Subject: Delivery robot for operating suites

We make trolleys and store fittings for hospitals and sell them through dealers, who also do the servicing. Their customers now ask for a self-driving delivery robot with a locking cabinet. It takes costly consumables from the store to the theatres, one delivery per trip, and releases them only to someone who shows a valid code. We expect to sell 300 a year.

It must carry 20 kg in at least 45 litres, with packs of 200 x 300 mm lying flat. Staff will put the whole weight on any level, wherever there is room. It should do 0.8 m/s on vinyl that is sometimes damp, climb and hold on ramps of 1:12, cross lift sills of 10 mm and work an eight-hour shift. Store aisles are 700 mm wide, and it has to turn round in them. Please keep it below 1,350 mm high, so that people see over it, and below 60 kg empty.

Our charging dock is fixed: 24 V, with two level rows of sprung pins, 76 and 100 mm above the floor, standing 15 mm proud of its face.

It works among patients and staff, and some routes pass open stairs, so it must stop before an edge. We will have it assessed to ISO 13482. The shut door has to withstand a tug of 400 N. If the robot dies in a corridor, one person must be able to push it aside and still get the goods out.

The outside is wiped with disinfectant every day. Bottles leak, so the inside must wash out easily. Dealers work on site with hand tools, and must be able to change the battery with the robot standing upright.

A complete robot should cost us no more than 6,000 euros to build, and we can spend 40,000 euros on tools.

The designer's answer:

**What the corridor asks for**

At the limits of the brief the robot weighs 60 kg and carries 20 kg. On 1:12 the slope pulls with 80 × 9.81 × 0.083 = 65 N, and rolling resistance of 1.5 % adds 12 N. The worst load is 20 kg on the top level, because it raises the centre of mass and makes the robot nod when it brakes. The 700 mm aisle decides the plan view, and the 400 N tug decides the latch.

**Turning in a 700 mm aisle**

Two driven wheels stand on an axle through the middle of the base, and four castors carry the ends. Wheels that turn against each other spin the robot on the spot. An axle near the tail would need only two castors, but on a base 520 mm long the far corners would then sweep a circle of more than 900 mm. With the axle in the middle and corners of R85, the sweep over the bumper is 606 mm.

**Keeping six wheels on the floor**

On a rigid chassis the driven wheels would hang about 7.6 mm in the air at the foot of a 1:12 ramp. Sprung wheels would reach the floor, but their force stays the same when 20 kg is added. Instead, a rocker on each side carries a drive wheel and the castor ahead of it. The lever fixes how these two wheels share their load, without springs.

The pivot lies 75 mm ahead of the drive axle and 87 mm behind the trailing castor's contact, so 87/162 = 54 % of its load goes to the drive wheel. In all, the drive wheels carry an estimated 45 % of the weight. The wheels drop 9.5 mm before the buffers touch.

A pivot nearer the axle would give more grip. But it is also the line over which the body tips forward, and every hard stop would then lift the rear castors. Stiff rubber buffers behind the pivot catch the body when it does nod.

Both rockers turn in polymer bushes on one 15 mm stainless shaft. With the castors swivelled outward it bends with 19 N m, or 58 MPa. The rockers are milled from 6061 aluminium: at 600 a year that needs no tool, and the bush seat comes out true.

**Drive, brakes and edges**

The drive wheels are bought 6.5 inch hub motors, with encoder, bearings and brake inside.
- **Torque:** the ramp needs 77 N × 0.0825 m / 2 = 3.2 N m a wheel, against 4 N m rated and 10 N m peak.
- **Speed:** 0.8 m/s is 93 rpm, and the motor reaches 120.
- **Holding:** the spring brakes give 2 × 3.5 / 0.0825 = 85 N against 65 N.

Four laser sensors under the cabinet watch the floor about 650 mm beyond the castors. At 73 kg the brakes slow the robot by 1.16 m/s², so it stops from its top speed of 1.04 m/s in about 0.55 m, with 80 ms of reaction. Down a ramp at 0.6 m/s, and at 80 kg with the tail weight asked for below, it would need 0.6² / (2 × 0.25) + 0.05 = 0.77 m, farther than the sensors see. The computer therefore holds it to 0.4 m/s down ramps.

The stop button, bumper strips and floor sensors go to a safety relay, which cuts drive and brake supply whatever the computer does.

**A light cabinet without large moulds**

A cabinet skin of 1.5 mm steel, about 1.5 m², would weigh some 18 kg. In 3 mm ABS it is 5 kg, and the difference would take the robot past 60 kg. So a welded frame of 20 × 2 mm aluminium tube carries the load, and ABS covers it.

An injection mould for a shell 970 mm high would by itself exceed the 40,000 euros for tools. The shells are therefore vacuum formed and routed, which asks for 3° of draft, generous radii and screw holes with room to grow. Most other metal pieces are laser cut and bent, turned or milled from bar.

The cabinet stands on four posts above the base. The lidar looks out through the gap, about 195 mm above the floor.

**Goods that stay put, and a liner that wipes clean**

There is one delivery per trip, so one door serves all levels. Separate compartments would each need a lock.

The welded stainless liner is 252 × 350 × 625 mm inside, or 55 litres, with a coved floor. Three shelves run in channels and hook behind them. Between the channels 220 mm stays free. Under 200 N a 1.2 mm shelf sees 67 MPa even without its lips. With the load along the middle it sees 134 MPa, and the liner's floor 152 MPa, against a yield of about 210. A polypropylene tray on the floor lifts out for washing.

**A door without a handle**

The hinges hide in the hollow surround, and the gap round the door is 2.7 mm at its narrowest. A striker on the door lifts a hook, which drops behind its head. A 400 N tug at the door's free edge puts 400 × 307/299 = 410 N on the hook, and its weakest section then sees 78 MPa, against the same 210.

A small servo lifts the hook. The foam lip and a spring plunger, which pushes the released door ajar, press the door on the hook with at most 35 + 6 = 41 N. Friction of 0.3 and the spring then ask for 0.26 N m at the hook, which is 6.6 N at the servo's pin and 0.08 N m at its 12 mm arm. The servo is rated 0.1 N m and stalls at 0.3.

A key lock in the flank lifts the same hook without power. Two knobs at the back open the brakes by cable and latch out.

**Power and wiring**

A 24 V, 25 Ah pack holds 600 Wh, which is eight hours at a mean of 75 W. It lies low between the wheels.

Harnesses rise through the neck and behind the liner, and mostly end in plugs. Motor leads have slack for the rockers. The code reader's lead leaves along the hinge axis, so the door only twists it. Computer, lidar, camera, relay, driver and touch screen are bought. The screen leans back 20° at 1,105 mm for someone standing.

**Building and servicing**

The rockers, bridge and deck go onto the chassis, then the cabinet's floor, frame and head. Door and latch are fitted while the frame is empty, so that a straight driver reaches their screws. Liner, boards and rear shell follow from behind.

For a new battery the bumper strip peels off, four screws and a plug free the tail shell, and two more screws free the pack. It slides out to the rear from a plug-in socket.

**Check against the brief**

- **Volume and packs:** met; 55 litres, and 220 mm between the shelf channels.
- **20 kg on any level:** met for the strength of shelves and floor. Missed for free placement: on the upper two shelves a full load must lie within 40 mm of the shelf's middle, or within 20 mm where a ramp leads down toward stairs. A weight low in the tail, within the 7 kg left below the limit, must keep the body from nodding wherever the load lies. Its size, and room for it among castors, driver and the battery's way out, have to be worked out; it costs some grip and lengthens the stop on the level to 0.59 m at most.
- **Stopping before an edge:** to be tested on dry and damp vinyl; with a centred load and the tail weight, the calculated 0.59 m leaves only 0.06 m of what the sensors see. Missed with 20 kg at the front of the top shelf on a down ramp, where the estimate is 1.2 m. With the body kept level, the brakes have 85 − 65 = 20 N in hand at 80 kg, so from the 0.4 m/s that the computer allows down ramps it stops in 0.4² / (2 × 0.25) + 0.03 = 0.35 m. Missed if the computer fails and lets it run down at full speed: 1.04² / (2 × 0.25) + 0.08 = 2.25 m. A guard that holds 0.4 m/s without the computer has to be worked out; it must tell a ramp from the robot's own braking.
- **Speed:** met, 1.04 m/s at most.
- **Ramps of 1:12:** met for torque and holding; grip on damp vinyl to be tested.
- **10 mm sills:** to be tested. A square edge taken at a crawl may stop the laden robot. The computer therefore takes the sills on its map with a run-up, at a speed that the test has to find with the tail weight in and 20 kg on the top shelf, since the jolt can make the body nod.
- **Eight hours:** not shown. 600 Wh allows 75 W, but the 12 V units and open brakes alone can draw 12 × 3.2 + 24 × 0.9 = 60 W, before drive, relay and ageing. The mean over a shift has to be measured, and the pack enlarged if it falls short.
- **Turning:** met, 606 mm.
- **Height and mass:** height met, 1,196 mm. The mass is an estimated 53 kg, cables included, without the tail weight; with it the robot is to be weighed, and must stay below 60 kg.
- **Dock:** met for fit; contacts at 76 and 100 mm, 5 to 7 mm behind the bumper's crest, where pins 15 mm proud reach them. Charging is open: a 24 V lithium pack fills at about 29 V, and the dock feeds it through fuse and diodes only. Unless the buyer confirms such an output, the power board needs a step-up charger.
- **400 N tug:** hook met by calculation; the whole door to be tested.
- **Release by code:** reader and lock are there; the software's check of the code has yet to be shown, and tested with invalid codes.
- **Dead robot:** key and knobs are there; the pull on the knobs, estimated at 40 to 60 N, is to be tested.
- **Disinfectant and ISO 13482:** to be tested and assessed.
- **Washing out:** easy to wipe, with shelves and tray lifted out; missed for rinsing, as there is no drain. The liner needs one, unless the buyer, still to be asked, finds wiping enough. The tray holds about 0.8 litres on the level, but only some 0.15 on a ramp.
- **Battery change:** met, upright and with hand tools.
- **Cost and tools:** not costed. Formed shells, sheet metal, passive rockers and bought drives serve them, but a priced parts list and tool quotes must be held against 6,000 and 40,000 euros before release.

Three weak spots cannot stay. A full stop with 20 kg on the top shelf just lifts the rear castors, and the body nods an estimated 7° onto its buffers. Empty, about 30 N of forward push at the head starts a nod. The tail weight must end the first and ease the second, and the push that topples the robot has to be worked out and tested. If the computer fails on a down ramp, the robot can run past an edge before it stops; the guard on its speed must end that. Water is a further open point. The door's foam lip keeps out dust, not water, and the rear hatch and loudspeakers have open slots, so the robot may be wiped but not hosed. The hatch's upper slots lie just above the control board and need a drip guard.

The model below still lacks the tail weight, the guard on the ramp speed and the drip guard. I will not release it before all three are in, charging, drain and running time are settled, the speed of the run-up is found, and the tests of toppling and of stopping on damp vinyl are passed.

design.py (build123d, millimetres) builds the pieces and their assembly, and ends with product, the parts list, where each made piece names the folder of its shop programs. Its other words: bodies: what moves as one, the first standing still; joins: how the copies of a body hold; joints: a tree, each at 0 in the pose drawn; stops: copies that meet at the end of a range; followers: pushed along until they touch; rolls: how it runs on the floor; springs: their two ends; cables: drawn only; order: each copy with the way it comes from, and how far; show: about six seconds of the product at work; along: threaded on before the wire is fixed; carries: the load of its use; yearly: how many are made in a year; spec: the ratings, loads, sizes and flows of such a product; drives: what moves each axis; tools: tool points with their payload. Part 1 of 4:

FILE: design.py
"""Hospital delivery robot: a locking cabinet on a differential-drive base. x to the right, y to the rear, z up."""
import functools
import math

from build123d import *


# ---------------------------------------------------------------- outer sizes
WALL = 3  # all formed shells
DRAFT = 3
RIM_GAP = 0.3  # a trimmed rim stands back so far from what it meets
SEAM_GAP, BASE_GAP, SEAM_SEAL_T = 2, 2.2, 3  # the seams of cabinet and base each squeeze a closed-cell seal
WING_L, WING_T = 6, 2  # the wings of the cabinet's T seal lie inside both shells
HEIGHT, HALF_WIDTH, FRONT = 1196, 202, -195
SEAM, REAR = -50, 195  # depth of the cabinet
SHELL_LOW, TUCK, CORNER, FRONT_EDGE = 228, 205, 70, 28  # the flanks tuck in toward TUCK and end at SHELL_LOW
LEAN, KNEE, KNEE_R = 20, 991, 150  # the head's face
TOP_FALL, NAPE_LEAN, NAPE, NAPE_R, REAR_EDGE = 8, 30, 1070, 160, 40  # back of the head
SCREEN_W, SCREEN_H, SCREEN_R, SCREEN_Z = 242, 142, 3, 1105
PANEL_W, PANEL_H, PANEL_ROOM = 211, 127, 2.5  # a 9 inch 1024 x 600 module, active area 197 x 114, bonded behind the cover glass
SCREEN_DEEP, REBATE, TAPE_T, GLASS_T, VESA = 26, 1.5, 0.5, 1.8, 75  # VESA 75
BUTTON_X, STOP_Z, POWER_Z, BUTTON_HOLE = 158, 1128, 1062, 16.2
SURROUND_W, SURROUND_LOW, SURROUND_TOP, SURROUND_R, SURROUND_EDGE, LIP_R = 376, 240, 990, 62, 26, 8
SURROUND_BACK, LEDGE, LEDGE_W = -180, -208, 18  # the door's seat
DOOR_W, DOOR_LOW, DOOR_TOP, DOOR_R, DOOR_FACE, DOOR_EDGE, DOOR_GAP = 288, 304, 950, 40, -228, 7, 2.5
SCANNER_X, SCANNER_Z, SCANNER_W, SCANNER_H, SCANNER_R, SCANNER_RISE = 72, 896, 68, 52, 5, 6
BASE_W, BASE_R, SKIRT, BASE_TOP, NOSE_R, FLANK_R = 410, 85, 30, 184, 56, 30
BASE_L = 520
BUMPER_Z, BUMPER_H, BUMPER_T = 54, 18, 7
CARRIER_H, CARRIER_T = 14, 2.4  # the rail under the bumper strip
SENSOR_TILT, SONAR_X, SONAR_D, EYE_W, EYE_H = 13, 86, 18, 74, 16  # ultrasonic sensors and the camera's slot
LIDAR_Y, LIDAR_D, LIDAR_H = -181, 54, 41
CHIN_R, CHIN_FRONT, CHIN_LOW, NECK_W = 108, -214, 208, 190
CHIN_REAR, NECK_L, NECK_R = 150, 270, 30
THROAT_W, THROAT_L, THROAT_R = 170, 240, 16  # the opening in the base under the neck
UPSTAND_H, UPSTAND_W, UPSTAND_R, UPSTAND_LEAN = 5, 7, 3.5, 10  # it rings throat and lidar slot, and the neck's rim drips outside it
UPSTAND_TOP = BASE_TOP + UPSTAND_H
TONGUE_L, TONGUE_H, TONGUE_Y, TONGUE_Z = 44, 50, -7, 100  # they line up the halves of the base shell
LAP_BOND, LAP_L, LAP_T, LAP_LOW = 20, 8, 7, 1040  # the ribs under the seam across the head

# ---------------------------------------------------------------- running gear
PITCH = {2: 0.4, 3: 0.5, 4: 0.7, 5: 0.8, 6: 1, 8: 1.25}
CLEAR = {2: 2.4, 3: 3.4, 4: 4.5, 5: 5.5, 6: 6.6, 8: 9}
CLINCH_HOLE = {3: 4.2, 4: 5.4, 5: 6.4, 6: 8.7}
PRESS = 0.02  # holes for dowel pins are reamed so much under size
PLATE, CHASSIS_Z = 4, 31
CHASSIS_TOP = CHASSIS_Z + PLATE
TRACK, WHEEL_D, TREAD, AXLE_D, AXLE_FLATS = 324, 165, 45, 16, 14  # 6.5 inch hub motor
AXLE_Z = WHEEL_D / 2
AXLE_END, MOTOR_LEAD = 66, 8  # the lead leaves inboard, through the hollow shaft
BOWDEN_D, BOWDEN_R, BOWDEN_X, BOWDEN_Y = 5, 50, 74, 60  # each brake's release cable makes two bends of R50, and rises through the neck here
LEVER_OFF, FERRULE_OFF = (24, 31.5), 37  # the brake's release lever and the cable's ferrule, inboard from the middle of the tread
WELL_X, WELL_Y = 136, 77  # the wheel's notch in the chassis
CASTOR_X, CASTOR_Y, CASTOR_H, CASTOR_D, TRAIL, CASTOR_ROOM = 127, 187, 100, 75, 25, 68
CASTOR_HOLES = [(x, y) for x in (-30.75, 30.75) for y in (-25.75, 25.75)]  # castor plate 77 x 67
CASTOR_SWING = 4  # the front castors' notches are so much longer, for the rockers' swing
# The shaft passes under the battery's socket, nearer the drive wheels than the trailing castors, so that the tyres grip; it is also the body's front tipping line
ROCKER_X, ROCKER_Y, ROCKER_Z, ROCK_UP, ROCK_DOWN = 110, -75, 62, 4.4, 8.5  # its pivot, and the degrees that its castor rises and falls
ROCKER_W, ROCKER_LOW, ROCKER_STEP, BOSS_R = 40, 57.5, (-40, -28), 18
ROCKER_FRONT, ROCKER_NOSE = -128, 76  # its underside rises toward the front end, clear of the castor's wheel
SHAFT_D, BUSH_D, BUSH_L, BUSH_T, END_PLAY, SHIM_T = 15, 17, 17, 1, 0.2, 1
RING_GROOVE, RING_SLOT, SHAFT_L = 14.3, 1.1, 270  # for circlips DIN 471 15 x 1
RING_X = ROCKER_X + ROCKER_W / 2 + BUSH_T + SHIM_T
POST_W, POST_L, POST_SCREW, SLIP, M6_THREAD = 20, 80, 19, 0.03, 14  # the two posts that hold the rockers' shaft
POST_FRONT, POST_Y, POST_NOTCH, POST_NOTCH_H = -130, -105, 16, 10  # each stands under a neck post, and is notched for its screw's head
POST_REAR = POST_FRONT + POST_L
POST_X = ROCKER_X - ROCKER_W / 2 - BUSH_T - END_PLAY - POST_W / 2
BEAM_T, BEAM_SCREWS = 8, [(x, y) for x in (-10, 10) for y in (-120, -52)]  # from a rocker to its castor
BEAM_FLARE = POST_FRONT - 6  # the beam widens inboard only from here, so that it swings clear of the post
CAP_L, CAP_H, CAP_GAP, CAP_SCREWS = 46, 16, 0.5, [(x, y) for x in (-10, 10) for y in (-16, 16)]
DECK_Z, DECK_W, DECK_FRONT, DECK_REAR, DECK_R = 161, 272, -218, 170, 70
DECK_BAY_W, DECK_BAY_Y = 160, 124  # the deck is open over the driver's plugs
DECK_TOP = DECK_Z + PLATE
BUMP_POST, BUMP_D, BUMP_H, BUMP_EDGE, BUMP_Y = 30, 20, 20, 3, -4  # a rubber buffer over each axle
REBOUND_D, REBOUND_H, REBOUND_EDGE, REBOUND_Y = 25, 15, 1, 10  # a stiffer one under each rocker's tail catches the body when it nods
FOOT_Y, WEB_Y, SHELF_Y, LEG_X, SHELF_W = 92, 116, 240, 64, 332  # the rear castors' bridge; the battery passes between its legs
SHELF_TOP = CASTOR_H + PLATE
BRIDGE_SCREWS = [(x, 101) for x in (-148, -82, 82, 148)]
PILLAR_X, PILLAR_Y, PILLAR_D = 100, 138, 16
NECK_X, NECK_Y, NECK_D = 70, 105, 22
TAB_W, TAB_LEG, TAB_X, TAB_Y = 20, 27, 72, 101  # the chassis' tabs for the skirt
BATTERY_W, BATTERY_L, BATTERY_H, BATTERY_FRONT, BATTERY_ROOM, LUG_T = 120, 280, 62, -55, 1, 3  # it slides out to the rear
BATTERY_REAR = BATTERY_FRONT + BATTERY_L
BATTERY_SCREWS = [(x, BATTERY_REAR + 11) for x in (-9, 9)]
CHARGE_FUSE_AT, CHARGE_FUSE_D, CHARGE_FUSE_DEEP = (49, 85), 12, 24  # it screws into the pack's rear face, between the cells and the charge port
HOOD_T, HOOD_SPAN, HOOD_FOOT, HOOD_SCREWS = 2, (-46, 84), 16, [(x, y) for x in (-74, 74) for y in (-28, 66)]  # it guides the battery onto its socket
HOOD_TOP, HOOD_FACE = CHASSIS_TOP + BATTERY_H + BATTERY_ROOM + HOOD_T, BATTERY_FRONT - BATTERY_ROOM - HOOD_T
MATE_Z, MATE_W, MATE_H, MATE_L, MATE_SCREW, MATE_EAR = 81, 48, 12, 13, 34, 4  # the battery's blind-mating socket
FUSE_AT, CONTACTOR_AT, RELAY_AT, EAR_T = (-52, 222), (52, 222), (0, -184), 2  # fuse and contactor stand behind the cabinet, open from above
FUSE_EARS, CONTACTOR_EARS, RELAY_EARS = 31, 27, 51  # from the middle to each screw
COMPUTER_Y, BAY_HOLES = -120, [(x, y) for x in (-56, 56) for y in (-35, 35)]  # its sockets all face the nose
DRIVER_Y, DRIVER_W, DRIVER_L, DRIVER_H, DRIVER_SCREWS = 160, 120, 80, 28, [(x, y) for x in (-67, 67) for y in (-20, 20)]  # it stands on the bridge, behind the deck
DRIVER_PLUGS, MOTOR_PLUG, SOCKET_DEEP = 26, (22, 17), 2  # its plugs on top and in each side, from its middle and its foot
LIDAR_SCREWS = [(x, y) for x in (-15, 15) for y in (-15, 15)]
CAMERA_DEEP, CAMERA_SCREW, CAMERA_FOOT = 27, 22, -208
RISERS, RISER_D = [(x, 80) for x in (-45, 45)], 32  # where the harnesses rise; their plugs pass these holes
GROMMET_D, LOOP_X, LOOP_Y = 20, 24, 16  # where the shells' leads come up
LINK_X, LINK_Y, LINK_W, LINK_L, LINK_H = 113, 40, 36, 44, 11  # each base shell's in-line connector, near the seam
DOCK_Z, DOCK_PITCH, DOCK_SCREW, DOCK_STUD, CONTACT_T, CONTACT_SINK = 88, 24, 28, 14, 3, 6.8
STUD_SLEEVE_D, STUD_SLEEVE_L, BEACON_Z = 6, 5, 120  # the terminal is clamped on metal alone; the receiver of the dock's beacon
STRIP_LEAD_X, LEAD_D = 21, 5  # the bumpers' leads

# ---------------------------------------------------------------- cabinet
FLOOR_Z, FLOOR_T = 227, 5
FLOOR_TOP = FLOOR_Z + FLOOR_T
CHIN_SCREWS, CHIN_HOLE, COLLAR_T = [(x, y) for x in (-40, 40) for y in (-60, 40)], 6.6, 1  # the screws bear on collar sleeves
# A cliff sensor under each corner of the floor ranges the ground 650 beyond the castors and outside the tyres' tracks; laden, from full speed, the robot stops in 550
CLIFF_X, CLIFF_Y, CLIFF_DIP, CLIFF_TOE = 146, 137, 18, 3  # its bracket's bend, and the degrees that it looks down and outward
CLIFF_L, CLIFF_W, CLIFF_T, CLIFF_BACK, CLIFF_LENS = 42, 17, 12, 6, 12  # it lies on its side so far down the bracket's tab, its lens outboard
CLIFF_HOLES, CLIFF_FOOT, CLIFF_FEET, CLIFF_LEAD = [(x, 4) for x in (-12.7, 12.7)], 18, [(x, -10) for x in (-12, 12)], (114, 150)
NECK_LINK, NECK_LINK_W, NECK_LINK_H = (100, 30), 26, 12  # the cabinet's switches and sensors reach the base through one connector
TUBE, TUBE_WALL, FRAME_X, FRAME_TOP, STANDOFF = 20, 2, 139, 965, 40
FRAME_FRONT, FRAME_REAR = LEDGE + WALL + STANDOFF, REAR - WALL - STANDOFF
FRONT_POST, REAR_POST = FRAME_FRONT + TUBE / 2, FRAME_REAR - TUBE / 2
FRAME_MID, RAIL_L, RAIL_HOLES = (FRONT_POST + REAR_POST) / 2, REAR_POST - FRONT_POST - TUBE, (-105, 105)
FIX_Z, EAR_Z, EAR_H, RIVET_HOLE, NUT_HOLE, SLEEVE_D = (350, 600, 900), (387, 873), 40, 3.3, 7, 7
LINER_T, LINER_LOW, LINER_TOP, LINER_FRONT, LINER_BACK, LINER_ROOM = 0.8, 308, 936, -203, 148, 2
LINER_X = FRAME_X - TUBE / 2 - LINER_ROOM - LINER_T
BEARING_T, COVE, COVE_LEG, SEAL_T = 1.5, 4.5, 10, 3  # the cargo floor's coved edges clear the frame's welds
CARGO_Z, SIDE_LOW = LINER_LOW + BEARING_T, LINER_LOW + BEARING_T + COVE + COVE_LEG
TRAY_W, TRAY_T, TRAY_R, TRAY_RIM = 250, 2.3, 8, DOOR_LOW + LEDGE_W  # it holds a spill of 0.8 litres, and lifts out to be washed
SHELF_Z, SHELF_T, SHELF_LIP, SHELF_CATCH = (475, 630, 785), 1.2, 14, 8
LEDGER, LEDGER_L, LEDGER_H, KEEPER = 16, 338, 20, 12  # the shelf rails are channels: the upper lip keeps a drawn shelf from tipping
CARGO_Y = (LINER_FRONT + LINER_BACK) / 2
SHEET = 2  # aluminium of door panel, head deck, tabs and brackets
CLEAT_X, CLEAT_H, SHELL_HOLE = 182, 20, 6  # the holes leave the shells room to grow
DOOR_BACK, GASKET_T, GASKET_W = -211, 3.5, 3  # very soft open-cell PU foam, 7 kPa at most: the shut door squeezes it by 0.5 with under 35 N
PANEL_FACE = DOOR_BACK - SHEET
RIB_L, RIB_W, UPRIGHT_RIBS = 100, 15, [(0, 630), (124, 420), (124, 700), (124, 860)]  # one stands beside the striker
HINGE_RIB_X, HINGE_RIB_Z = -76, 14  # a level rib above and below each hinge
SCANNER_SCREW, LEAD_HOLE = 24, 12.7  # the reader's USB-C plug passes the hole, and a slit bushing follows
PIVOT_X, PIVOT_Y, HINGE_Z, DOOR_SWING = -163, -215, (430, 830), 110
ARM_T, ARM_W, ARM_R, ARM_ANGLE, HUB_R, FOOT_END, ARM_SCREWS = 14, 7, 22.5, 135, 7, 66, (44, 58)
ARM_HOLE = 5  # the door is set by 0.5 each way on its M4 screws
BLOCK_LOW, BLOCK_TOP, BLOCK_THROAT, BLOCK_SCREW, BLOCK_PIN = -21, 15, 28, 9, 4
HINGE_PIN, HINGE_PIN_L, HINGE_THREAD, HINGE_BUSH, HINGE_SLEEVE, HINGE_SLEEVE_L = 6, 30, 5, 8, 10, 10  # shoulder screw ISO 7379 and drill bush DIN 179
# The shoulder screw goes in last: over its last millimetre it squeezes four disc springs to 137 N onto the sleeve, and the door stays where it is left, with about 0.3 N m
DISCS, DISC_T, DISC_H, SLOT_PLAY = 4, 0.35, 0.55, 1  # the arm slides into the block's slot with so much to spare
SLOT_LOW = -ARM_T / 2 - BUSH_T
BLOCK_SLOT, DISC_Z = SLOT_PLAY - 2 * SLOT_LOW, HINGE_SLEEVE_L - SLOT_LOW
PIN_SEAT = DISC_Z + DISCS * DISC_H - HINGE_PIN_L
STOP_R, STOP_PIN, NOTCH_X, NOTCH_H, NOTCH_RISE, NOTCH_Y = 12, 4, -152, 64, 8, -221
LATCH_X, LATCH_Z, STRIKER_D, STRIKER_NECK, STRIKER_CATCH, STRIKER_L = 136, 700, 10, 5, 17, 24
STRIKER_SWING = 1  # the striker's head swings outward as the door opens, so fork and ledge have so much more room on that side
HOOK_Y, HOOK_Z, HOOK_T, HOOK_LIFT, JOURNAL = -177, 704, 4, 25, 6
HOOK_BUSH, HOOK_BUSH_L = 8, 6  # the hook turns in a polymer bush, so that it runs free when the key pushes from the side
TAIL_W, KEY_ARM, KEY_PIN, SERVO_ARM, SERVO_PIN = 11, 30, 5, 40, 4  # the pins in the hook's tail that key and servo push
HOOK_X = LATCH_X - HOOK_T / 2
LATCH_T, LATCH_H, LATCH_SCREW, RIVET_NUT_HEAD = 3, 150, 55, 1
LATCH_WEB, LATCH_FACE = FRAME_X + TUBE / 2 + RIVET_NUT_HEAD, LEDGE + WALL + 0.5
SPRING_PIN, SPRING_ANCHOR = (-18, 7), (-18, -22)  # from the hook's pivot
HOOK_SPRING_D, HOOK_SPRING_WIRE, HOOK_SPRING_COILS, HOOK_SPRING_FREE = 5, 0.5, 26, 20
HOOK_SPRING_FITTED = SPRING_PIN[1] - SPRING_ANCHOR[1] - 3
SPRING_PIN_L, PIN_NECK = 12, 2  # the neck for the spring's loop lies so far from the tip
SERVO_Z, SERVO_EARS, SERVO_EAR_T, HORN_REST, SERVO_SWING = 652, (8.6, -19.2), 2.5, 22, 60  # straight under the hook's pivot
PLUNGER_AT, SENSOR_AT, PLUNGER_STROKE, PLUNGER_HOLE = (137, 735), (137, 756), 12, 9
LOCK_Y, LOCK_Z, LOCK_L, CAM_REST = -153, 696, 30, 135  # the cam rests so many degrees from straight down
FORK_OFF, FORK_SPAN, FORK_SLOT = 20, (-168, -130), 16.6  # a steel fork holds the lock's barrel by its flats
FORK_X = LATCH_WEB + LATCH_T + FORK_OFF
RACK_T, RACK_LOW, RACK_TOP, RACK_Z, RACK_PASS = 2, 475, 850, (490, 835), 11  # both boards lie on it, behind the hatch; two of the rear shell's standoffs pass it
RACK_FRONT = FRAME_REAR + RIVET_NUT_HEAD
RACK_BACK = RACK_FRONT + RACK_T
BOARD_T, BOARD_Z, POWER_BOARD_Z, POLE_PITCH = 1.6, 750, 615, 5.08
POWER_W, POWER_L, POWER_HOLES = 160, 84, [(x, y) for x in (-76, 76) for y in (-38, 38)]
POWER_PLUGS = {"computer": (-28, -41), "relay": (-12, -41), "socket": (16, -41), "dock": (34, -41), "pack": (49, -41), "battery": (63, -41), "cabinet": (30, 41)}
MICRO_FIT_PEG, MINI_FIT_PEG, MINI_FIT_PITCH = 4.6, 6.6, 4.2  # from a board's edge, and from pole to pole
CONTROL_W, CONTROL_L, CONTROL_RISE, CONTROL_HOLES = 100, 80, 10, [(x, y) for x in (-46, 46) for y in (-36, 36)]
CONTROL_PLUGS = {"supply": (30, -39), "bus": (-29, -39), "servo": (-49, -12), "sensor": (-49, 12), "router": (-24, 39), "button": (-3, 39), "screen": (24, 39)}
HATCH_W, HATCH_H, HATCH_Z, HATCH_LAP, HATCH_VENTS = 240, 340, 680, 10, 260
HATCH_SCREWS = [(x, HATCH_Z + z) for x in (-102, 102) for z in (-140, 0, 140)]
CLIP_X, CLIP_Z, CLIP_W, CLIP_R, CLIP_REACH = 45, 487, 30, 4.2, 21
CLIP_AT = [(s * (CLIP_X + CLIP_REACH), CLIP_Z) for s in (-1, 1)]
SOCKET_X, SOCKET_Z, SOCKET_FACE, SOCKET_PORT = 22, 270, 190, 30  # charging socket, main switch and a release knob for each brake stand on a panel behind the rear shell
SOCKET_AT, SOCKET_SCREWS = [(x, SOCKET_Z) for x in (-SOCKET_X, SOCKET_X, -BOWDEN_X, BOWDEN_X)], [(x, 170) for x in (-48, 48)]
SOCKET_HOLE, SOCKET_BACK = 20.2, 11  # GX20
RELEASE_L, RELEASE_STROKE, ADJUSTER_L = 50, 15, 18
SPEAKER_X, SPEAKER_Z, SPEAKER_Y, SPEAKER_HOLES = 70, 1002, 174, [(-21, -21), (21, 21)]
GRILLE_SLOT, GRILLE_L, GRILLE_PITCH, GRILLE_COUNT = 3, 36, 7, 7
HEAD_TOP = FRAME_TOP + SHEET
STAND_W, STAND_SCREWS = 140, [(x, -132) for x in (-50, 50)]  # the screen's bracket
ROUTER_AT, PLAYER_AT, MODULE_SCREW = (68, 40), (-68, 40), 61

UP, DOWN, LEFT, RIGHT, AHEAD, BACK = (0, 0, 1), (0, 0, -1), (-1, 0, 0), (1, 0, 0), (0, -1, 0), (0, 1, 0)
STANDING, HANGING = (Align.CENTER, Align.CENTER, Align.MIN), (Align.CENTER, Align.CENTER, Align.MAX)
SIDES = (-1, 1)


# ---------------------------------------------------------------- places
def sin(angle):
    return math.sin(math.radians(angle))


def cos(angle):
    return math.cos(math.radians(angle))


def tan(angle):
    return math.tan(math.radians(angle))


def four(x, y):
    return [(i * x, j * y) for i in SIDES for j in SIDES]


def around(centre, offsets):
    return [(centre[0] + u, centre[1] + v) for u, v in offsets]


def facing(y):
    """A plane that looks ahead; its sketch has x and z."""
    return Plane.XZ.offset(-y)


def aim(point, way, x_dir=None):
    return Plane(origin=point, x_dir=x_dir, z_dir=way).location


def head_face(x, z):
    """On the head's leaning face, looking out."""
    return Plane((x, FRONT + (z - KNEE) * tan(LEAN), z), RIGHT, (0, -cos(LEAN), sin(LEAN)))


def skirt(x, y, z):
    """On the base's flank (y given, x = -1 or 1) or on its nose or tail (x given, y = -1 or 1), looking out."""
    lean = (z - SKIRT) * tan(DRAFT)
    if abs(x) == 1:
        return Plane((x * (BASE_W / 2 - lean), y, z), (0, x, 0), (x * cos(DRAFT), 0, sin(DRAFT)))
    return Plane((x, y * (BASE_L / 2 - lean), z), (-y, 0, 0), (0, y * cos(DRAFT), sin(DRAFT)))


def shoulder(x, end):
    """On the round shoulder of the nose (-1) or tail (1), where the sensors sit."""
    z = BASE_TOP - NOSE_R
    y = BASE_L / 2 - (z - SKIRT) * tan(DRAFT) - NOSE_R / cos(DRAFT)
    way = Vector(0, end * cos(SENSOR_TILT), sin(SENSOR_TILT))
    return Plane(Vector(x, end * y, z) + way * NOSE_R, (-end, 0, 0), way)


def flank_x(y, inset=0):
    return HALF_WIDTH - abs(y - SEAM) * tan(DRAFT) - inset


SCREEN = head_face(0, SCREEN_Z)
EYE = shoulder(0, -1)
DOCK, BEACON = skirt(0, 1, DOCK_Z), skirt(0, 1, BEACON_Z)
KEYHOLE = Plane((flank_x(LOCK_Y), LOCK_Y, LOCK_Z), (sin(DRAFT), cos(DRAFT), 0), (cos(DRAFT), -sin(DRAFT), 0))
SKIRT_SCREWS = [skirt(x, y, BUMPER_Z) for end in SIDES for x, y in ((-1, end * TAB_Y), (-TAB_X, end), (TAB_X, end), (1, end * TAB_Y))]
STRIP_LEADS = [skirt(end * STRIP_LEAD_X, end, BUMPER_Z) for end in SIDES]
SONARS = [shoulder(s * SONAR_X, end) for end in SIDES for s in SIDES]
CHARGE_FUSE = aim((CHARGE_FUSE_AT[0], BATTERY_REAR, CHARGE_FUSE_AT[1]), BACK)
DOCK_HOLES, DOCK_STUDS = four(DOCK_SCREW, DOCK_PITCH / 2), [(s * DOCK_STUD, s * DOCK_PITCH / 2) for s in SIDES]
GROMMETS = [(s * BOWDEN_X, BOWDEN_Y) for s in SIDES]
DECK_GROMMETS = GROMMETS + [(s * LOOP_X, s * LOOP_Y) for s in SIDES]
CLIFFS = [Pos(s * CLIFF_X, end * CLIFF_Y, FLOOR_Z) * Rot(0, 0, 90 - 90 * end - s * end * CLIFF_TOE) for end in SIDES for s in SIDES]
CLIFF_TAB = Pos(0, 0, -2 * SHEET) * Rot(-CLIFF_DIP, 0, 0) * Pos(0, CLIFF_BACK, SHEET)
CLIFF_SCREWS, CLIFF_LEADS = [tuple((at * Pos(foot)).position)[:2] for at in CLIFFS for foot in CLIFF_FEET], [(x, y) for y, x in four(*CLIFF_LEAD[::-1])]
POST_SCREWS = [(s * POST_X, POST_Y + t * POST_SCREW) for s in SIDES for t in SIDES]
PILLARS, BUMPS, REBOUNDS = ([(s * x, y) for s in SIDES] for x, y in ((PILLAR_X, PILLAR_Y), (ROCKER_X, BUMP_Y), (ROCKER_X, REBOUND_Y)))
CAMERA_FEET = [(s * CAMERA_SCREW, CAMERA_FOOT) for s in SIDES]
FRAME_SCREWS = [(s * FRAME_X, FRAME_MID + y) for s in SIDES for y in RAIL_HOLES]
SHELL_SCREWS = [(s * FRAME_X, z) for s in SIDES for z in FIX_Z]
LINER_SCREWS = [(s * FRAME_X, z) for s in SIDES for z in EAR_Z]
RACK_SCREWS = [(s * FRAME_X, z) for s in SIDES for z in RACK_Z]
CONTROL_SCREWS, POWER_SCREWS = around((0, BOARD_Z), CONTROL_HOLES), around((0, POWER_BOARD_Z), POWER_HOLES)
GEAR_SCREWS = [(at[0] + s * ears, at[1]) for at, ears in ((FUSE_AT, FUSE_EARS), (CONTACTOR_AT, CONTACTOR_EARS)) for s in SIDES]
RELAY_SCREWS = [(s * RELAY_EARS, RELAY_AT[1]) for s in SIDES]
MODULE_SCREWS = [(x, y + s * MODULE_SCREW) for x, y in (ROUTER_AT, PLAYER_AT) for s in SIDES]
SPEAKER_SCREWS = [at for s in SIDES for at in around((s * SPEAKER_X, SPEAKER_Z), SPEAKER_HOLES)]
GRILLE = [(s * SPEAKER_X + (k - (GRILLE_COUNT - 1) / 2) * GRILLE_PITCH, SPEAKER_Z) for s in SIDES for k in range(GRILLE_COUNT)]
STOP_ANGLE = ARM_ANGLE - DOOR_SWING - math.degrees(math.asin((ARM_W + STOP_PIN) / 2 / STOP_R))
STOP_AT = (STOP_R * cos(STOP_ANGLE), STOP_R * sin(STOP_ANGLE))
DOOR_LEAD = (-131, HINGE_Z[1] + 31)


# ---------------------------------------------------------------- outlines and features that several pieces share
def rounded(width, low, top, radius, x=0):
    with BuildSketch(mode=Mode.PRIVATE) as outline:
        with Locations((x, (low + top) / 2)):
            RectangleRounded(width, top - low, radius)
    return outline.sketch


def door_outline(grow=0):
    return rounded(DOOR_W + 2 * grow, DOOR_LOW - grow, DOOR_TOP + grow, DOOR_R + grow)


def surround_outline(grow=0):
    return rounded(SURROUND_W + 2 * grow, SURROUND_LOW - grow, SURROUND_TOP + grow, SURROUND_R + grow)


def screen_outline(grow=0):
    return rounded(SCREEN_W + 2 * grow, -SCREEN_H / 2 - grow, SCREEN_H / 2 + grow, SCREEN_R + min(abs(grow), 0.5))


def panel_outline(grow=0):
    return rounded(PANEL_W + 2 * grow, -PANEL_H / 2 - grow, PANEL_H / 2 + grow, 1 + grow)


def scanner_outline(grow=0):
    return rounded(SCANNER_W + 2 * grow, SCANNER_Z - SCANNER_H / 2 - grow, SCANNER_Z + SCANNER_H / 2 + grow, SCANNER_R + grow, SCANNER_X)


def hatch_outline(grow=0):
    return rounded(HATCH_W + 2 * grow, HATCH_Z - HATCH_H / 2 - grow, HATCH_Z + HATCH_H / 2 + grow, 20 + grow)


def eye_outline(grow=0):
    with BuildSketch(mode=Mode.PRIVATE) as outline:
        SlotOverall(EYE_W + 2 * grow, EYE_H + 2 * grow)
    return outline.sketch


def keyhole_outline():
    """Cam lock 19: a 19.2 hole with two flats 16.2 apart."""
    with BuildSketch(mode=Mode.PRIVATE) as outline:
        Circle(19.2 / 2)
        Rectangle(20, 16.2, mode=Mode.INTERSECT)
        fillet(outline.vertices(), 1.6)
    return outline.sketch


def doorway():
    """The opening in the surround's ledge, with notches for the hinges and a lobe round the striker."""
    with BuildSketch(mode=Mode.PRIVATE) as outline:
        add(door_outline(-LEDGE_W))
        with Locations(*[(NOTCH_X + 20, z + NOTCH_RISE) for z in HINGE_Z]):
            RectangleRounded(40, NOTCH_H, 5.5)
        with Locations((LATCH_X, LATCH_Z)):
            Circle(12, mode=Mode.SUBTRACT)
        fillet(outline.vertices().filter_by(lambda v: v.X > 0 and abs(v.Y - LATCH_Z) < 12), 5.5)
    return outline.sketch


def neck_holes():
    """Ways for the neck posts and the harnesses."""
    with BuildSketch(mode=Mode.PRIVATE) as holes:
        for size, places in ((NECK_D + 1, four(NECK_X, NECK_Y)), (RISER_D, RISERS), (GROMMET_D, GROMMETS)):
            with Locations(*places):
                Circle(size / 2 + 1.5)
    return holes.sketch


def flange(root, out, up, width, leg, t, angle=90, radius=None):
    """A bend and its straight leg. It starts at root, on the sheet's inner face, heads out and turns toward up."""
    r = radius or t
    spot = lambda reach, turn: Vector(reach * sin(turn), r - reach * cos(turn))
    run = Vector(cos(angle), sin(angle)) * leg
    with BuildPart(mode=Mode.PRIVATE) as bent:
        with BuildSketch(Plane(root, out, Vector(out).cross(Vector(up)))):
            with BuildLine():
                for reach in (r, r + t):
                    ThreePointArc(spot(reach, 0), spot(reach, angle / 2), spot(reach, angle))
                Polyline(spot(r, angle), spot(r, angle) + run, spot(r + t, angle) + run, spot(r + t, angle))
                Line(spot(r, 0), spot(r + t, 0))
            make_face()
        extrude(amount=width / 2, both=True)
    return bent.part


def turned(*points):
    """A solid of revolution about z, through (radius, z)."""
    with BuildPart(mode=Mode.PRIVATE) as solid:
        with BuildSketch(Plane.XZ):
            Polygon(*points, align=None)
        revolve(axis=Axis.Z)
    return solid.part


def drill_depth(size, depth):
    return depth + 2 * PITCH[size]


def tapped(size, depth):
    """A blind tapped hole that runs down from z = 0, with its pilot and the drill's point."""
    core, floor = (size - PITCH[size]) / 2, drill_depth(size, depth)
    return turned((0, 0), (size / 2, 0), (size / 2, -depth), (core, -depth), (core, -floor), (0, -floor - core / tan(59)))


# ---------------------------------------------------------------- shells
def cabinet_section(half, y, inset):
    """The cabinet's outline at y, in the half ahead of (-1) or behind (1) the seam."""
    run, fall = half * (y - SEAM), DRAFT if half < 0 else TOP_FALL
    return rounded(2 * (HALF_WIDTH - run * tan(DRAFT) - inset), TUCK + inset, HEIGHT - run * tan(fall) - inset / cos(fall), CORNER - inset)


@functools.cache
def cabinet_body(half, inset=0):
    """The cabinet's form ahead of (-1) or behind (1) the seam. With an inset it is the room inside, and runs on past the seam."""
    face, edge, knee, lean, blend = (FRONT, FRONT_EDGE, KNEE, LEAN, KNEE_R) if half < 0 else (REAR, REAR_EDGE, NAPE, NAPE_LEAN, NAPE_R)
    with BuildPart(mode=Mode.PRIVATE) as body:
        for y in (SEAM - half * 20 * bool(inset), face + half * 10):
            with BuildSketch(facing(y)):
                add(cabinet_section(half, y, inset))
        loft(ruled=True)
        y, z, behind = face - half * inset, knee - inset * tan(lean / 2), SEAM - half * 60
        with BuildSketch(Plane.YZ) as profile:
            Polygon((behind, 0), (y, 0), (y, z), (y - half * 250 * tan(lean), z + 250), (behind, z + 250), align=None)
            fillet(profile.vertices().filter_by(lambda v: abs(v.Y - z) < 0.01), blend - inset)
        extrude(amount=HALF_WIDTH + 10, both=True, mode=Mode.INTERSECT)
        off_seam = body.edges().filter_by(lambda e: min(half * (v.Y - SEAM) for v in e.vertices()) > 30)
        fillet(off_seam.filter_by(lambda e: abs(e.center().X) > 1 or abs(e.center().Z - knee) > 45), edge - inset)
    return body.part


def cabinet_half(half):
    with BuildPart(mode=Mode.PRIVATE) as shell:
        add(cabinet_body(half))
        add(cabinet_body(half, WALL), mode=Mode.SUBTRACT)
        split(bisect_by=Plane.XY.offset(SHELL_LOW))
        split(bisect_by=Plane((0, SEAM + half * SEAM_GAP / 2, 0), z_dir=(0, half, 0)))
    return shell.part


def make_front_shell():
    with BuildPart() as shell:
        add(cabinet_half(-1))
        with BuildSketch(facing(SURROUND_BACK + 5)):
            add(surround_outline(0.5))
        extrude(amount=30, mode=Mode.SUBTRACT)
        with BuildSketch(SCREEN.offset(-REBATE)):  # the glass lies in a rebate
            add(screen_outline(0.5))
        extrude(amount=2 * REBATE, mode=Mode.SUBTRACT)
        with BuildSketch(SCREEN):
            add(panel_outline(PANEL_ROOM))
        extrude(amount=2 * WALL, both=True, mode=Mode.SUBTRACT)
        with Locations(*[head_face(BUTTON_X, z) for z in (STOP_Z, POWER_Z)]):
            Hole(BUTTON_HOLE / 2, 2 * WALL)
        with BuildSketch(KEYHOLE):
            add(keyhole_outline())
        extrude(amount=2 * WALL, both=True, mode=Mode.SUBTRACT)
    return shell.part


def make_rear_shell():
    with BuildPart() as shell:
        add(cabinet_half(1))
        with BuildSketch(facing(REAR)):
            add(hatch_outline(-HATCH_LAP))
            with Locations(*SHELL_SCREWS):
                Circle(SHELL_HOLE / 2)
            with Locations(*SOCKET_AT):
                Circle(SOCKET_PORT / 2)
            with Locations(*GRILLE):
                SlotOverall(GRILLE_L, GRILLE_SLOT, rotation=90)
        extrude(amount=2 * WALL, both=True, mode=Mode.SUBTRACT)
    return shell.part


WING_FRONT, WING_REAR = SEAM - SEAM_GAP / 2 - WING_L, SEAM + SEAM_GAP / 2 + WING_L


def along_the_seam(*stations):
    """The cabinet's form through sections near the seam: (y, inset)."""
    with BuildPart(mode=Mode.PRIVATE) as form:
        for y, inset in stations:
            with BuildSketch(facing(y)):
                add(cabinet_section(-1 if y < SEAM else 1, y, inset))
        loft(ruled=True)
    return form.part


def make_seam_seal():  # one length, from flank to flank over the roof; its stem is drawn as thick as it is when free
    rim = SEAM - SEAM_GAP / 2
    stations = (WING_FRONT, rim, rim + SEAM_GAP, WING_REAR)
    with BuildPart() as seal:
        add(along_the_seam(*[(y, WALL) for y in stations]))
        add(along_the_seam((rim, RIM_GAP), (rim + SEAM_SEAL_T, RIM_GAP)))
        add(along_the_seam(*[(y, WALL + WING_T) for y in stations]), mode=Mode.SUBTRACT)
        split(bisect_by=Plane.XY.offset(SHELL_LOW))
    return seal.part


def make_right_seam_rib():  # bonded in the front shell; it backs the seal, on which the rear shell's roof lies
    under = WALL + WING_T
    with BuildPart() as rib:
        add(along_the_seam((SEAM - LAP_BOND, WALL), (WING_FRONT - 2, WALL), (WING_FRONT - 0.5, under), (SEAM - SEAM_GAP / 2, under), (SEAM + SEAM_GAP / 2, under), (SEAM + LAP_L, under)))
        with BuildSketch(facing(SEAM)):
            add(cabinet_section(1, SEAM, WALL + LAP_T))
        extrude(amount=2 * LAP_BOND, both=True, mode=Mode.SUBTRACT)
        split(bisect_by=Plane.XY.offset(LAP_LOW))
        split(bisect_by=Plane.YZ.offset(RIM_GAP))
    return rib.part


def make_left_seam_rib():
    with BuildPart() as rib:
        mirror(make_right_seam_rib(), about=Plane.YZ)
    return rib.part


def make_service_hatch():
    with BuildPart() as hatch:
        with BuildSketch(facing(REAR + WALL)):
            add(hatch_outline())
            with Locations(*HATCH_SCREWS):
                Circle(SHELL_HOLE / 2, mode=Mode.SUBTRACT)
            with Locations((0, HATCH_Z)):
                with GridLocations(GRILLE_PITCH + 2, HATCH_VENTS, 13, 2):  # air in below and out above
                    SlotOverall(24, GRILLE_SLOT, rotation=90, mode=Mode.SUBTRACT)
        extrude(amount=WALL)
    return hatch.part


def tray_body(outline, plane, depth, edge, inset=0):
    """A drafted form that rises from the plane, with a rounded crown. With an inset it is the room inside."""
    with BuildPart(mode=Mode.PRIVATE) as body:
        with BuildSketch(plane):
            add(outline(-inset))
        extrude(amount=depth - inset, taper=DRAFT)
        fillet(body.faces().sort_by(Axis(plane.origin, plane.z_dir))[-1].edges(), edge - inset)
    return body.part


@functools.cache
def surround_body(inset=0):
    with BuildPart(mode=Mode.PRIVATE) as body:
        add(tray_body(surround_outline, facing(SURROUND_BACK), SURROUND_BACK - DOOR_FACE, SURROUND_EDGE, inset))
        with BuildSketch(facing(LEDGE + inset)):  # the door's recess
            add(door_outline(DOOR_GAP + inset * (1 - tan(DRAFT))))
        extrude(amount=25, taper=-DRAFT, mode=Mode.SUBTRACT)
        fillet(body.faces().sort_by(Axis.Y)[0].inner_wires()[0].edges(), LIP_R - inset)
        fillet(body.faces().filter_by(Plane.XZ).sort_by(Axis.Y)[1].edges(), 2 + inset)
    return body.part


LEDGE_HOLES = [(at, SHELL_HOLE) for at in SHELL_SCREWS] + [((LATCH_X + STRIKER_SWING / 2, LATCH_Z), STRIKER_D + 2 + STRIKER_SWING)] + [(at, PLUNGER_HOLE) for at in (PLUNGER_AT, SENSOR_AT)]


def make_door_surround():
    with BuildPart() as surround:
        add(surround_body())
        add(surround_body(WALL), mode=Mode.SUBTRACT)
        with BuildSketch(facing(SURROUND_BACK)):
            add(doorway())
        extrude(amount=SURROUND_BACK - NOTCH_Y, mode=Mode.SUBTRACT)
        with BuildSketch(facing(LEDGE + 2 * WALL)):
            for at, size in LEDGE_HOLES:
                with Locations(at):
                    Circle(size / 2)
        extrude(amount=2 * WALL + 0.5, mode=Mode.SUBTRACT)
    return surround.part


def door_body(inset=0):
    return tray_body(door_outline, facing(DOOR_BACK), DOOR_BACK - DOOR_FACE, DOOR_EDGE, inset)


def make_door_skin():
    with BuildPart() as skin:
        add(door_body())
        add(door_body(WALL), mode=Mode.SUBTRACT)
        split(bisect_by=facing(DOOR_BACK - RIM_GAP))
        with BuildSketch(facing(DOOR_FACE)):
            add(scanner_outline(0.5))
        extrude(amount=2 * WALL, both=True, mode=Mode.SUBTRACT)
    return skin.part


def base_inset(z, radius, inset):
    """How far the base's wall stands in from its foot at the height z, under a shoulder of that radius."""
    centre = BASE_TOP - radius
    if z <= centre + (radius - inset) * sin(DRAFT):
        return (z - SKIRT) * tan(DRAFT) + inset / cos(DRAFT)
    return (centre - SKIRT) * tan(DRAFT) + radius / cos(DRAFT) - math.sqrt(max((radius - inset) ** 2 - (z - centre) ** 2, 0))


def upstand_outline(grow):
    with BuildSketch(mode=Mode.PRIVATE) as outline:
        add(rounded(THROAT_W + 2 * grow, -THROAT_L / 2 - grow, THROAT_L / 2 + grow, THROAT_R + grow))
        add(lidar_slot(grow))
        fillet(outline.vertices().filter_by(lambda v: abs(v.X) < LIDAR_D and abs(v.Y + THROAT_L / 2 + grow) < 0.01), 2 * UPSTAND_W - grow)
    return outline.sketch


def upstand(inset):
    """A low plinth in the base's top; throat and lidar slot are cut from its crown. It starts low enough to meet the nose's shoulder."""
    with BuildPart(mode=Mode.PRIVATE) as plinth:
        for z in (BASE_TOP - 2 * UPSTAND_H, UPSTAND_TOP - inset):
            with BuildSketch(Plane.XY.offset(z)):
                add(upstand_outline(UPSTAND_W - (z - BASE_TOP) * tan(UPSTAND_LEAN) - inset / cos(UPSTAND_LEAN)))
        loft(ruled=True)
        fillet(plinth.faces().sort_by(Axis.Z)[-1].edges(), UPSTAND_R - inset)
    return plinth.part


@functools.cache
def base_body(inset=0):
    """The base's form: a drafted skirt, then shoulders that are fuller at the flanks than at nose and tail, and the upstand."""
    levels = [BASE_TOP - NOSE_R + (NOSE_R - inset) * sin(DRAFT + (90 - DRAFT) * k / 16) for k in range(17)]
    with BuildPart(mode=Mode.PRIVATE) as body:
        for rows in ([SKIRT, levels[0]], levels):
            for z in rows:
                flank, nose = base_inset(z, FLANK_R, inset), base_inset(z, NOSE_R, inset)
                with BuildSketch(Plane.XY.offset(z)):
                    RectangleRounded(BASE_W - 2 * flank, BASE_L - 2 * nose, BASE_R - flank)
            loft()
        add(upstand(inset))
    return body.part


def base_holes(end):
    """Round holes in the nose's (-1) or tail's (1) half: (plane, diameter)."""
    holes = ([(at, SHELL_HOLE) for at in SKIRT_SCREWS] + [(at, SONAR_D + 0.5) for at in SONARS + [BEACON]] + [(at, LEAD_D) for at in STRIP_LEADS]
             + [(Plane(DOCK.location * Pos(at)), size) for size, places in ((CLEAR[3], DOCK_HOLES), (STUD_SLEEVE_D + 0.5, DOCK_STUDS)) for at in places])
    return [(at, size) for at, size in holes if at.origin.Y * end > 0]


def throat(end):
    return rounded(THROAT_W, *sorted((end * THROAT_L / 2, -end * (THROAT_R + 2))), THROAT_R)


def lidar_slot(grow=0):
    with BuildSketch(mode=Mode.PRIVATE) as slot:
        with Locations((0, (LIDAR_Y - THROAT_L / 2) / 2)):
            SlotCenterToCenter(-LIDAR_Y - THROAT_L / 2, LIDAR_D + 2 + 2 * grow, rotation=90)
    return slot.sketch


def base_half(end):
    """The base shell is parted across its middle, so that each half draws off level while the cabinet stays on."""
    with BuildPart(mode=Mode.PRIVATE) as shell:
        add(base_body())
        add(base_body(WALL), mode=Mode.SUBTRACT)
        split(bisect_by=Plane((0, end * BASE_GAP / 2, 0), z_dir=(0, end, 0)))
        with BuildSketch(Plane.XY.offset(DECK_TOP)):
            add(throat(end))
        extrude(amount=BASE_TOP, mode=Mode.SUBTRACT)
        for at, size in base_holes(end):
            with Locations(at):
                Hole(size / 2, 2 * WALL)
    return shell.part


def make_nose_shell():
    with BuildPart() as shell:
        add(base_half(-1))
        with BuildSketch(Plane.XY.offset(DECK_TOP)):
            add(lidar_slot())
        extrude(amount=BASE_TOP, mode=Mode.SUBTRACT)
        with BuildSketch(EYE):
            add(eye_outline())
        extrude(amount=2 * WALL, both=True, mode=Mode.SUBTRACT)
    return shell.part


def make_tail_shell():
    with BuildPart() as shell:
        add(base_half(1))
    return shell.part

def make_base_gasket():  # stuck on the right rim of the nose shell; turned round it serves on the left
    with BuildPart() as foam:
        with BuildSketch(Plane.XZ) as band:
            for inset, mode in ((0, Mode.ADD), (WALL, Mode.SUBTRACT)):
                foot, flank = BASE_W / 2 - inset / cos(DRAFT), BASE_W / 2 - (BASE_TOP - SKIRT - inset) * tan(DRAFT) - inset / cos(DRAFT)
                step, crown = (THROAT_W / 2 + UPSTAND_W - inset / cos(UPSTAND_LEAN) - rise * tan(UPSTAND_LEAN) for rise in (-inset, UPSTAND_H - inset))
                with BuildSketch(mode=Mode.PRIVATE) as form:
                    Polygon((THROAT_W / 2, SKIRT), (foot, SKIRT), (flank, BASE_TOP - inset), (step, BASE_TOP - inset), (crown, UPSTAND_TOP - inset), (THROAT_W / 2, UPSTAND_TOP - inset), align=None)
                    for x, radius in ((flank, FLANK_R), (crown, UPSTAND_R)):
                        fillet(form.vertices().filter_by(lambda v: abs(v.X - x) < 0.01), radius - inset)
                add(form.sketch, mode=mode)
        extrude(amount=SEAM_SEAL_T / 2, both=True)
    return foam.part


def make_base_tongue():
    with BuildPart() as tongue:
        with BuildSketch():
            RectangleRounded(TONGUE_L, TONGUE_H, 12)
        extrude(amount=WALL)
    return tongue.part


def chin_outline(grow=0):
    r, y = CHIN_R + grow, CHIN_FRONT + CHIN_R
    with BuildSketch(mode=Mode.PRIVATE) as outline:
        with BuildLine():
            ThreePointArc((-r, y), (0, y - r), (r, y))
            FilletPolyline((r, y), (r, CHIN_REAR + grow), (-r, CHIN_REAR + grow), (-r, y), radius=40 + grow)
        make_face()
    return outline.sketch


def neck_outline(grow=0):
    return rounded(NECK_W + 2 * grow, -NECK_L / 2 - grow, NECK_L / 2 + grow, NECK_R + grow)


def chin_body(inset=0):
    return tray_body(chin_outline, Plane.XY.offset(CHIN_LOW), FLOOR_Z - CHIN_LOW, 7, inset)


def neck_body(inset=0):
    return tray_body(neck_outline, Plane.XY.offset(UPSTAND_TOP + 1), FLOOR_Z - WALL - UPSTAND_TOP - 1, 7, inset)


def neck_pan(body):
    with BuildPart() as pan:
        add(body())
        add(body(WALL), mode=Mode.SUBTRACT)
        with BuildSketch(Plane.XY.offset(FLOOR_Z)):
            add(neck_holes())
            with Locations(*CHIN_SCREWS):
                Circle(CHIN_HOLE / 2)
        extrude(amount=-2 * WALL - 0.5, mode=Mode.SUBTRACT)
    return pan.part


def make_neck_cover():
    return neck_pan(chin_body)


def make_neck_sleeve():
    return neck_pan(neck_body)


def make_camera_window():
    with BuildPart() as window:
        extrude(eye_outline(-0.1), -WALL)
    return window.part


def make_shell_cleat():  # bonded inside the front shell; its tongue backs the seal and lines up the rear shell
    seat, tip, under = FRAME_FRONT + TUBE, SEAM + 12, WALL + WING_T
    side = [(FRAME_FRONT, WALL), (WING_FRONT - 2, WALL), (WING_FRONT - 0.5, under), (SEAM, under), (tip, under + 0.3), (tip, under + 3), (WING_FRONT - 10, under + 3), (seat, WALL + 3)]
    with BuildPart() as cleat:
        with BuildSketch():
            Polygon((CLEAT_X - 7, FRAME_FRONT), *[(flank_x(y, inset), y) for y, inset in side], (CLEAT_X - 7, seat), align=None)
        extrude(amount=CLEAT_H / 2, both=True)
        with Locations(aim((CLEAT_X, seat, 0), BACK)):
            Cylinder(2.5, 11, align=HANGING, mode=Mode.SUBTRACT)  # for an M4 heat-set insert
    return cleat.part


def make_cleat_tab():
    with BuildPart() as tab:
        with BuildSketch():
            with Locations(((CLEAT_X - FRAME_X) / 2, 0)):
                RectangleRounded(CLEAT_X - FRAME_X + 15, CLEAT_H, 3)
            with Locations((0, 0), (CLEAT_X - FRAME_X, 0)):
                Circle(CLEAR[5] / 2, mode=Mode.SUBTRACT)
        extrude(amount=SHEET)
    return tab.part


CONTACT_HOLES = [(x, 0) for x in (-DOCK_SCREW, DOCK_STUD, DOCK_SCREW)]


def make_dock_contact():
    with BuildPart() as contact:
        with BuildSketch():
            SlotOverall(74, 14)
        extrude(amount=CONTACT_T)
        with Locations(*[(*at, CONTACT_T) for at in CONTACT_HOLES]):
            CounterSinkHole(CLEAR[3] / 2, CONTACT_SINK / 2, counter_sink_angle=90)
    return contact.part


# ---------------------------------------------------------------- chassis and rockers
def make_chassis_plate():
    reach = lambda half: half - (CHASSIS_TOP + PLATE - SKIRT) * tan(DRAFT) - (WALL + 2 * PLATE) / cos(DRAFT)
    x, y = reach(BASE_W / 2), reach(BASE_L / 2)
    with BuildPart() as plate:
        with BuildSketch(Plane.XY.offset(CHASSIS_Z)) as outline:
            Rectangle(2 * x, 2 * TAB_Y + TAB_W + 10)
            Rectangle(2 * TAB_X + TAB_W, 2 * y)
            with Locations((0, -CASTOR_Y / 2)):  # under the rockers' posts the plate reaches out to the castors' notches
                Rectangle(2 * CASTOR_X, CASTOR_Y)
            with Locations(*[(s * CASTOR_X, CASTOR_Y) for s in SIDES]):
                Circle(CASTOR_ROOM, mode=Mode.SUBTRACT)
            with Locations(*[(s * CASTOR_X, CASTOR_SWING / 2 - CASTOR_Y) for s in SIDES]):
                SlotCenterToCenter(CASTOR_SWING, 2 * CASTOR_ROOM, rotation=90, mode=Mode.SUBTRACT)
            with Locations(*[(s * (WELL_X + 50), 0) for s in SIDES]):
                Rectangle(100, 2 * WELL_Y, mode=Mode.SUBTRACT)
            fillet(outline.vertices().filter_by(lambda v: abs(v.Y) < y - 1 and not -CASTOR_Y - 1 < v.Y < CASTOR_SWING + 1 - CASTOR_Y), 3)
            for size, places in ((CLEAR[6], POST_SCREWS), (CLINCH_HOLE[6], BRIDGE_SCREWS), (4, RELAY_SCREWS + HOOD_SCREWS), (5, BATTERY_SCREWS), (6, REBOUNDS)):
                with Locations(*places):
                    Circle(size / 2, mode=Mode.SUBTRACT)  # the holes of 4, 5 and 6 are tapped
        extrude(amount=PLATE)
        for root, out in [((u, v), (u / x, 0, 0)) for u, v in four(x, TAB_Y)] + [((u, v), (0, v / y, 0)) for u, v in four(TAB_X, y)]:
            add(flange((*root, CHASSIS_TOP), out, UP, TAB_W, TAB_LEG, PLATE, 90 + DRAFT))
        with Locations(*SKIRT_SCREWS):
            Hole(4 / 2, WALL + PLATE + 1)  # tapped M4
    return plate.part


def make_castor_bridge():
    edge, leg_w, leg_x = WEB_Y + 2 * PLATE, SHELF_W / 2 - LEG_X, (SHELF_W / 2 + LEG_X) / 2
    with BuildPart() as bridge:
        with BuildSketch(Plane.XY.offset(CASTOR_H)) as shelf:
            half = [(SHELF_W / 2, edge), (SHELF_W / 2, SHELF_Y - 16), (SHELF_W / 2 - 36, SHELF_Y)]
            Polygon(*half, *[(-x, y) for x, y in half[::-1]], align=None)
            fillet(shelf.vertices().filter_by(lambda v: v.Y > edge + 1), 10)
            add(rounded(36, BATTERY_REAR + 2, SHELF_Y + 10, 4), mode=Mode.SUBTRACT)  # the way to the battery's screws
            castors = [at for s in SIDES for at in around((s * CASTOR_X, CASTOR_Y), CASTOR_HOLES)]
            for size, places in ((CLEAR[8], castors), (CLEAR[6], PILLARS), (4, GEAR_SCREWS + around((0, DRIVER_Y), DRIVER_SCREWS))):
                with Locations(*places):
                    Circle(size / 2, mode=Mode.SUBTRACT)  # the 4 mm holes are tapped
        extrude(amount=PLATE)
        for s in SIDES:
            add(flange((s * leg_x, edge, CASTOR_H), AHEAD, DOWN, leg_w, CASTOR_H - CHASSIS_TOP - 3 * PLATE, PLATE))
            add(flange((s * leg_x, WEB_Y, CHASSIS_TOP + 2 * PLATE), DOWN, AHEAD, leg_w, WEB_Y - PLATE - FOOT_Y, PLATE))
        with Locations(*[(x, y, CHASSIS_TOP) for x, y in BRIDGE_SCREWS]):
            Hole(CLEAR[6] / 2, 2 * PLATE)
    return bridge.part


def make_deck_plate():
    with BuildPart() as deck:
        with BuildSketch(Plane.XY.offset(DECK_Z)) as outline:
            add(rounded(DECK_W, DECK_FRONT, DECK_REAR, DECK_R))
            add(rounded(DECK_BAY_W, DECK_BAY_Y, DECK_REAR + 20, 12), mode=Mode.SUBTRACT)
            fillet(outline.vertices().group_by(Axis.Y)[-1], 6)
            for size, places in ((CLEAR[8], four(NECK_X, NECK_Y)), (CLEAR[6], POST_SCREWS + PILLARS + BUMPS), (4, around((0, LIDAR_Y), LIDAR_SCREWS)),
                                 (3, around((0, COMPUTER_Y), BAY_HOLES) + CAMERA_FEET), (GROMMET_D, DECK_GROMMETS), (RISER_D, RISERS)):
                with Locations(*places):
                    Circle(size / 2, mode=Mode.SUBTRACT)  # the 3 mm holes are tapped
        extrude(amount=PLATE)
    return deck.part


def make_battery_hood():
    x, roof, (front, rear) = BATTERY_W / 2 + BATTERY_ROOM, HOOD_TOP - HOOD_T, HOOD_SPAN
    root, y = HOOD_FACE + 2 * HOOD_T, (front + rear) / 2
    with BuildPart() as hood:
        with BuildSketch(Plane.XY.offset(roof)):
            with Locations((0, (root + rear) / 2)):
                Rectangle(2 * (x - HOOD_T), rear - root)
        extrude(amount=HOOD_T)
        add(flange((0, root, roof), AHEAD, DOWN, 2 * MATE_SCREW + 20, roof - MATE_Z + 10, HOOD_T))
        for s in SIDES:
            add(flange((s * (x - HOOD_T), y, roof), (s, 0, 0), DOWN, rear - front, roof - CHASSIS_TOP - 3 * HOOD_T, HOOD_T))
            add(flange((s * (x + HOOD_T), y, CHASSIS_TOP + 2 * HOOD_T), DOWN, (s, 0, 0), rear - front, HOOD_FOOT, HOOD_T))
        with Locations(*[(u, v, CHASSIS_TOP) for u, v in HOOD_SCREWS]):
            Hole(CLEAR[4] / 2, 2 * HOOD_T)
        with BuildSketch(facing(HOOD_FACE)):
            with Locations((0, MATE_Z)):
                RectangleRounded(MATE_W + 1, MATE_H + 1, 2)
                with GridLocations(2 * MATE_SCREW, 0, 2, 1):
                    Circle(3 / 2)  # tapped M3
        extrude(amount=-HOOD_T, mode=Mode.SUBTRACT)
    return hood.part


PILLAR = (PILLAR_D, DECK_Z - SHELF_TOP, 6, M6_THREAD)  # diameter, length, thread at both ends, its depth
NECK_POST = (NECK_D, FLOOR_Z - DECK_TOP, 8, 18)
BREAK = 0.5  # chamfer on turned and milled edges


def tapped_rod(diameter, length, size, depth):
    with BuildPart() as rod:
        Cylinder(diameter / 2, length, align=STANDING)
        chamfer(rod.edges().filter_by(GeomType.CIRCLE), BREAK)
        with Locations(aim((0, 0, 0), DOWN), (0, 0, length)):
            add(tapped(size, depth), mode=Mode.SUBTRACT)
    return rod.part


def make_deck_pillar():
    return tapped_rod(*PILLAR)


def make_neck_post():
    return tapped_rod(*NECK_POST)


def ring(outer, inner, height):
    with BuildPart() as part:
        with BuildSketch():
            Circle(outer / 2)
            Circle(inner / 2, mode=Mode.SUBTRACT)
        extrude(amount=height)
    return part.part


def make_rocker_shaft():  # ground bar h9
    with BuildPart() as shaft:
        Cylinder(SHAFT_D / 2, SHAFT_L)
        chamfer(shaft.edges().filter_by(GeomType.CIRCLE), BREAK)
        with Locations(*[aim((0, 0, s * RING_X), (0, 0, s)) for s in SIDES]):
            add(ring(SHAFT_D + 2, RING_GROOVE, RING_SLOT), mode=Mode.SUBTRACT)
    return shaft.part


POST_THREADS = [((0, POST_Y + s * POST_SCREW, z), way) for z, way in ((CHASSIS_TOP, DOWN), (DECK_Z, UP)) for s in SIDES]


def make_rocker_post():
    with BuildPart() as post:
        with Locations((0, POST_FRONT + POST_L / 2, CHASSIS_TOP)):
            Box(POST_W, POST_L, DECK_Z - CHASSIS_TOP, align=STANDING)
        with Locations((0, POST_Y, DECK_Z)):
            Box(POST_W, POST_NOTCH, POST_NOTCH_H, align=HANGING, mode=Mode.SUBTRACT)
        with Locations(aim((0, ROCKER_Y, ROCKER_Z), RIGHT)):
            Hole((SHAFT_D + SLIP) / 2, POST_W)  # reamed
        chamfer(post.edges().filter_by(GeomType.CIRCLE), BREAK)
        with Locations(*[aim(*at) for at in POST_THREADS]):
            add(tapped(6, M6_THREAD), mode=Mode.SUBTRACT)
        with Locations(aim((0, POST_REAR, ROCKER_Z), BACK)):
            Hole(6 / 2, POST_REAR - ROCKER_Y)  # tapped M6, for the set screw
    return post.part


GROOVE_W, CAP_THREAD = AXLE_D + 0.1, 15


def rocker_outline():
    """Seen from the right; the sketch's x points to the rear."""
    with BuildSketch(mode=Mode.PRIVATE) as outline:
        Polygon((ROCKER_FRONT, ROCKER_NOSE), (ROCKER_Y, ROCKER_LOW), (CAP_L / 2, ROCKER_LOW), (CAP_L / 2, AXLE_Z), (ROCKER_STEP[1], AXLE_Z), (ROCKER_STEP[0], CASTOR_H), (ROCKER_FRONT, CASTOR_H), align=None)
        with Locations((ROCKER_Y, ROCKER_Z)):
            Circle(BOSS_R)
        fillet(outline.vertices().filter_by(lambda v: ROCKER_FRONT - 1 < v.X < 0 and ROCKER_LOW - 1 < v.Y < CASTOR_H - 1), 7.5)
    return outline.sketch


def make_rocker():
    with BuildPart() as rocker:
        with BuildSketch(Plane.YZ):
            add(rocker_outline())
            with Locations((ROCKER_Y, ROCKER_Z)):
                Circle(BUSH_D / 2, mode=Mode.SUBTRACT)  # H7
        extrude(amount=ROCKER_W / 2, both=True)
        chamfer(rocker.edges().filter_by(GeomType.CIRCLE).filter_by(lambda e: abs(e.radius - BUSH_D / 2) < 0.01), BREAK)
        with Locations((0, 0, AXLE_Z)):
            Box(ROCKER_W, GROOVE_W, AXLE_FLATS, mode=Mode.SUBTRACT)  # takes the hub motor's shaft by its flats
        for size, depth, places, z in ((5, CAP_THREAD, CAP_SCREWS, AXLE_Z), (6, M6_THREAD, BEAM_SCREWS, CASTOR_H)):
            with Locations(*[(x, y, z) for x, y in places]):
                add(tapped(size, depth), mode=Mode.SUBTRACT)
    return rocker.part
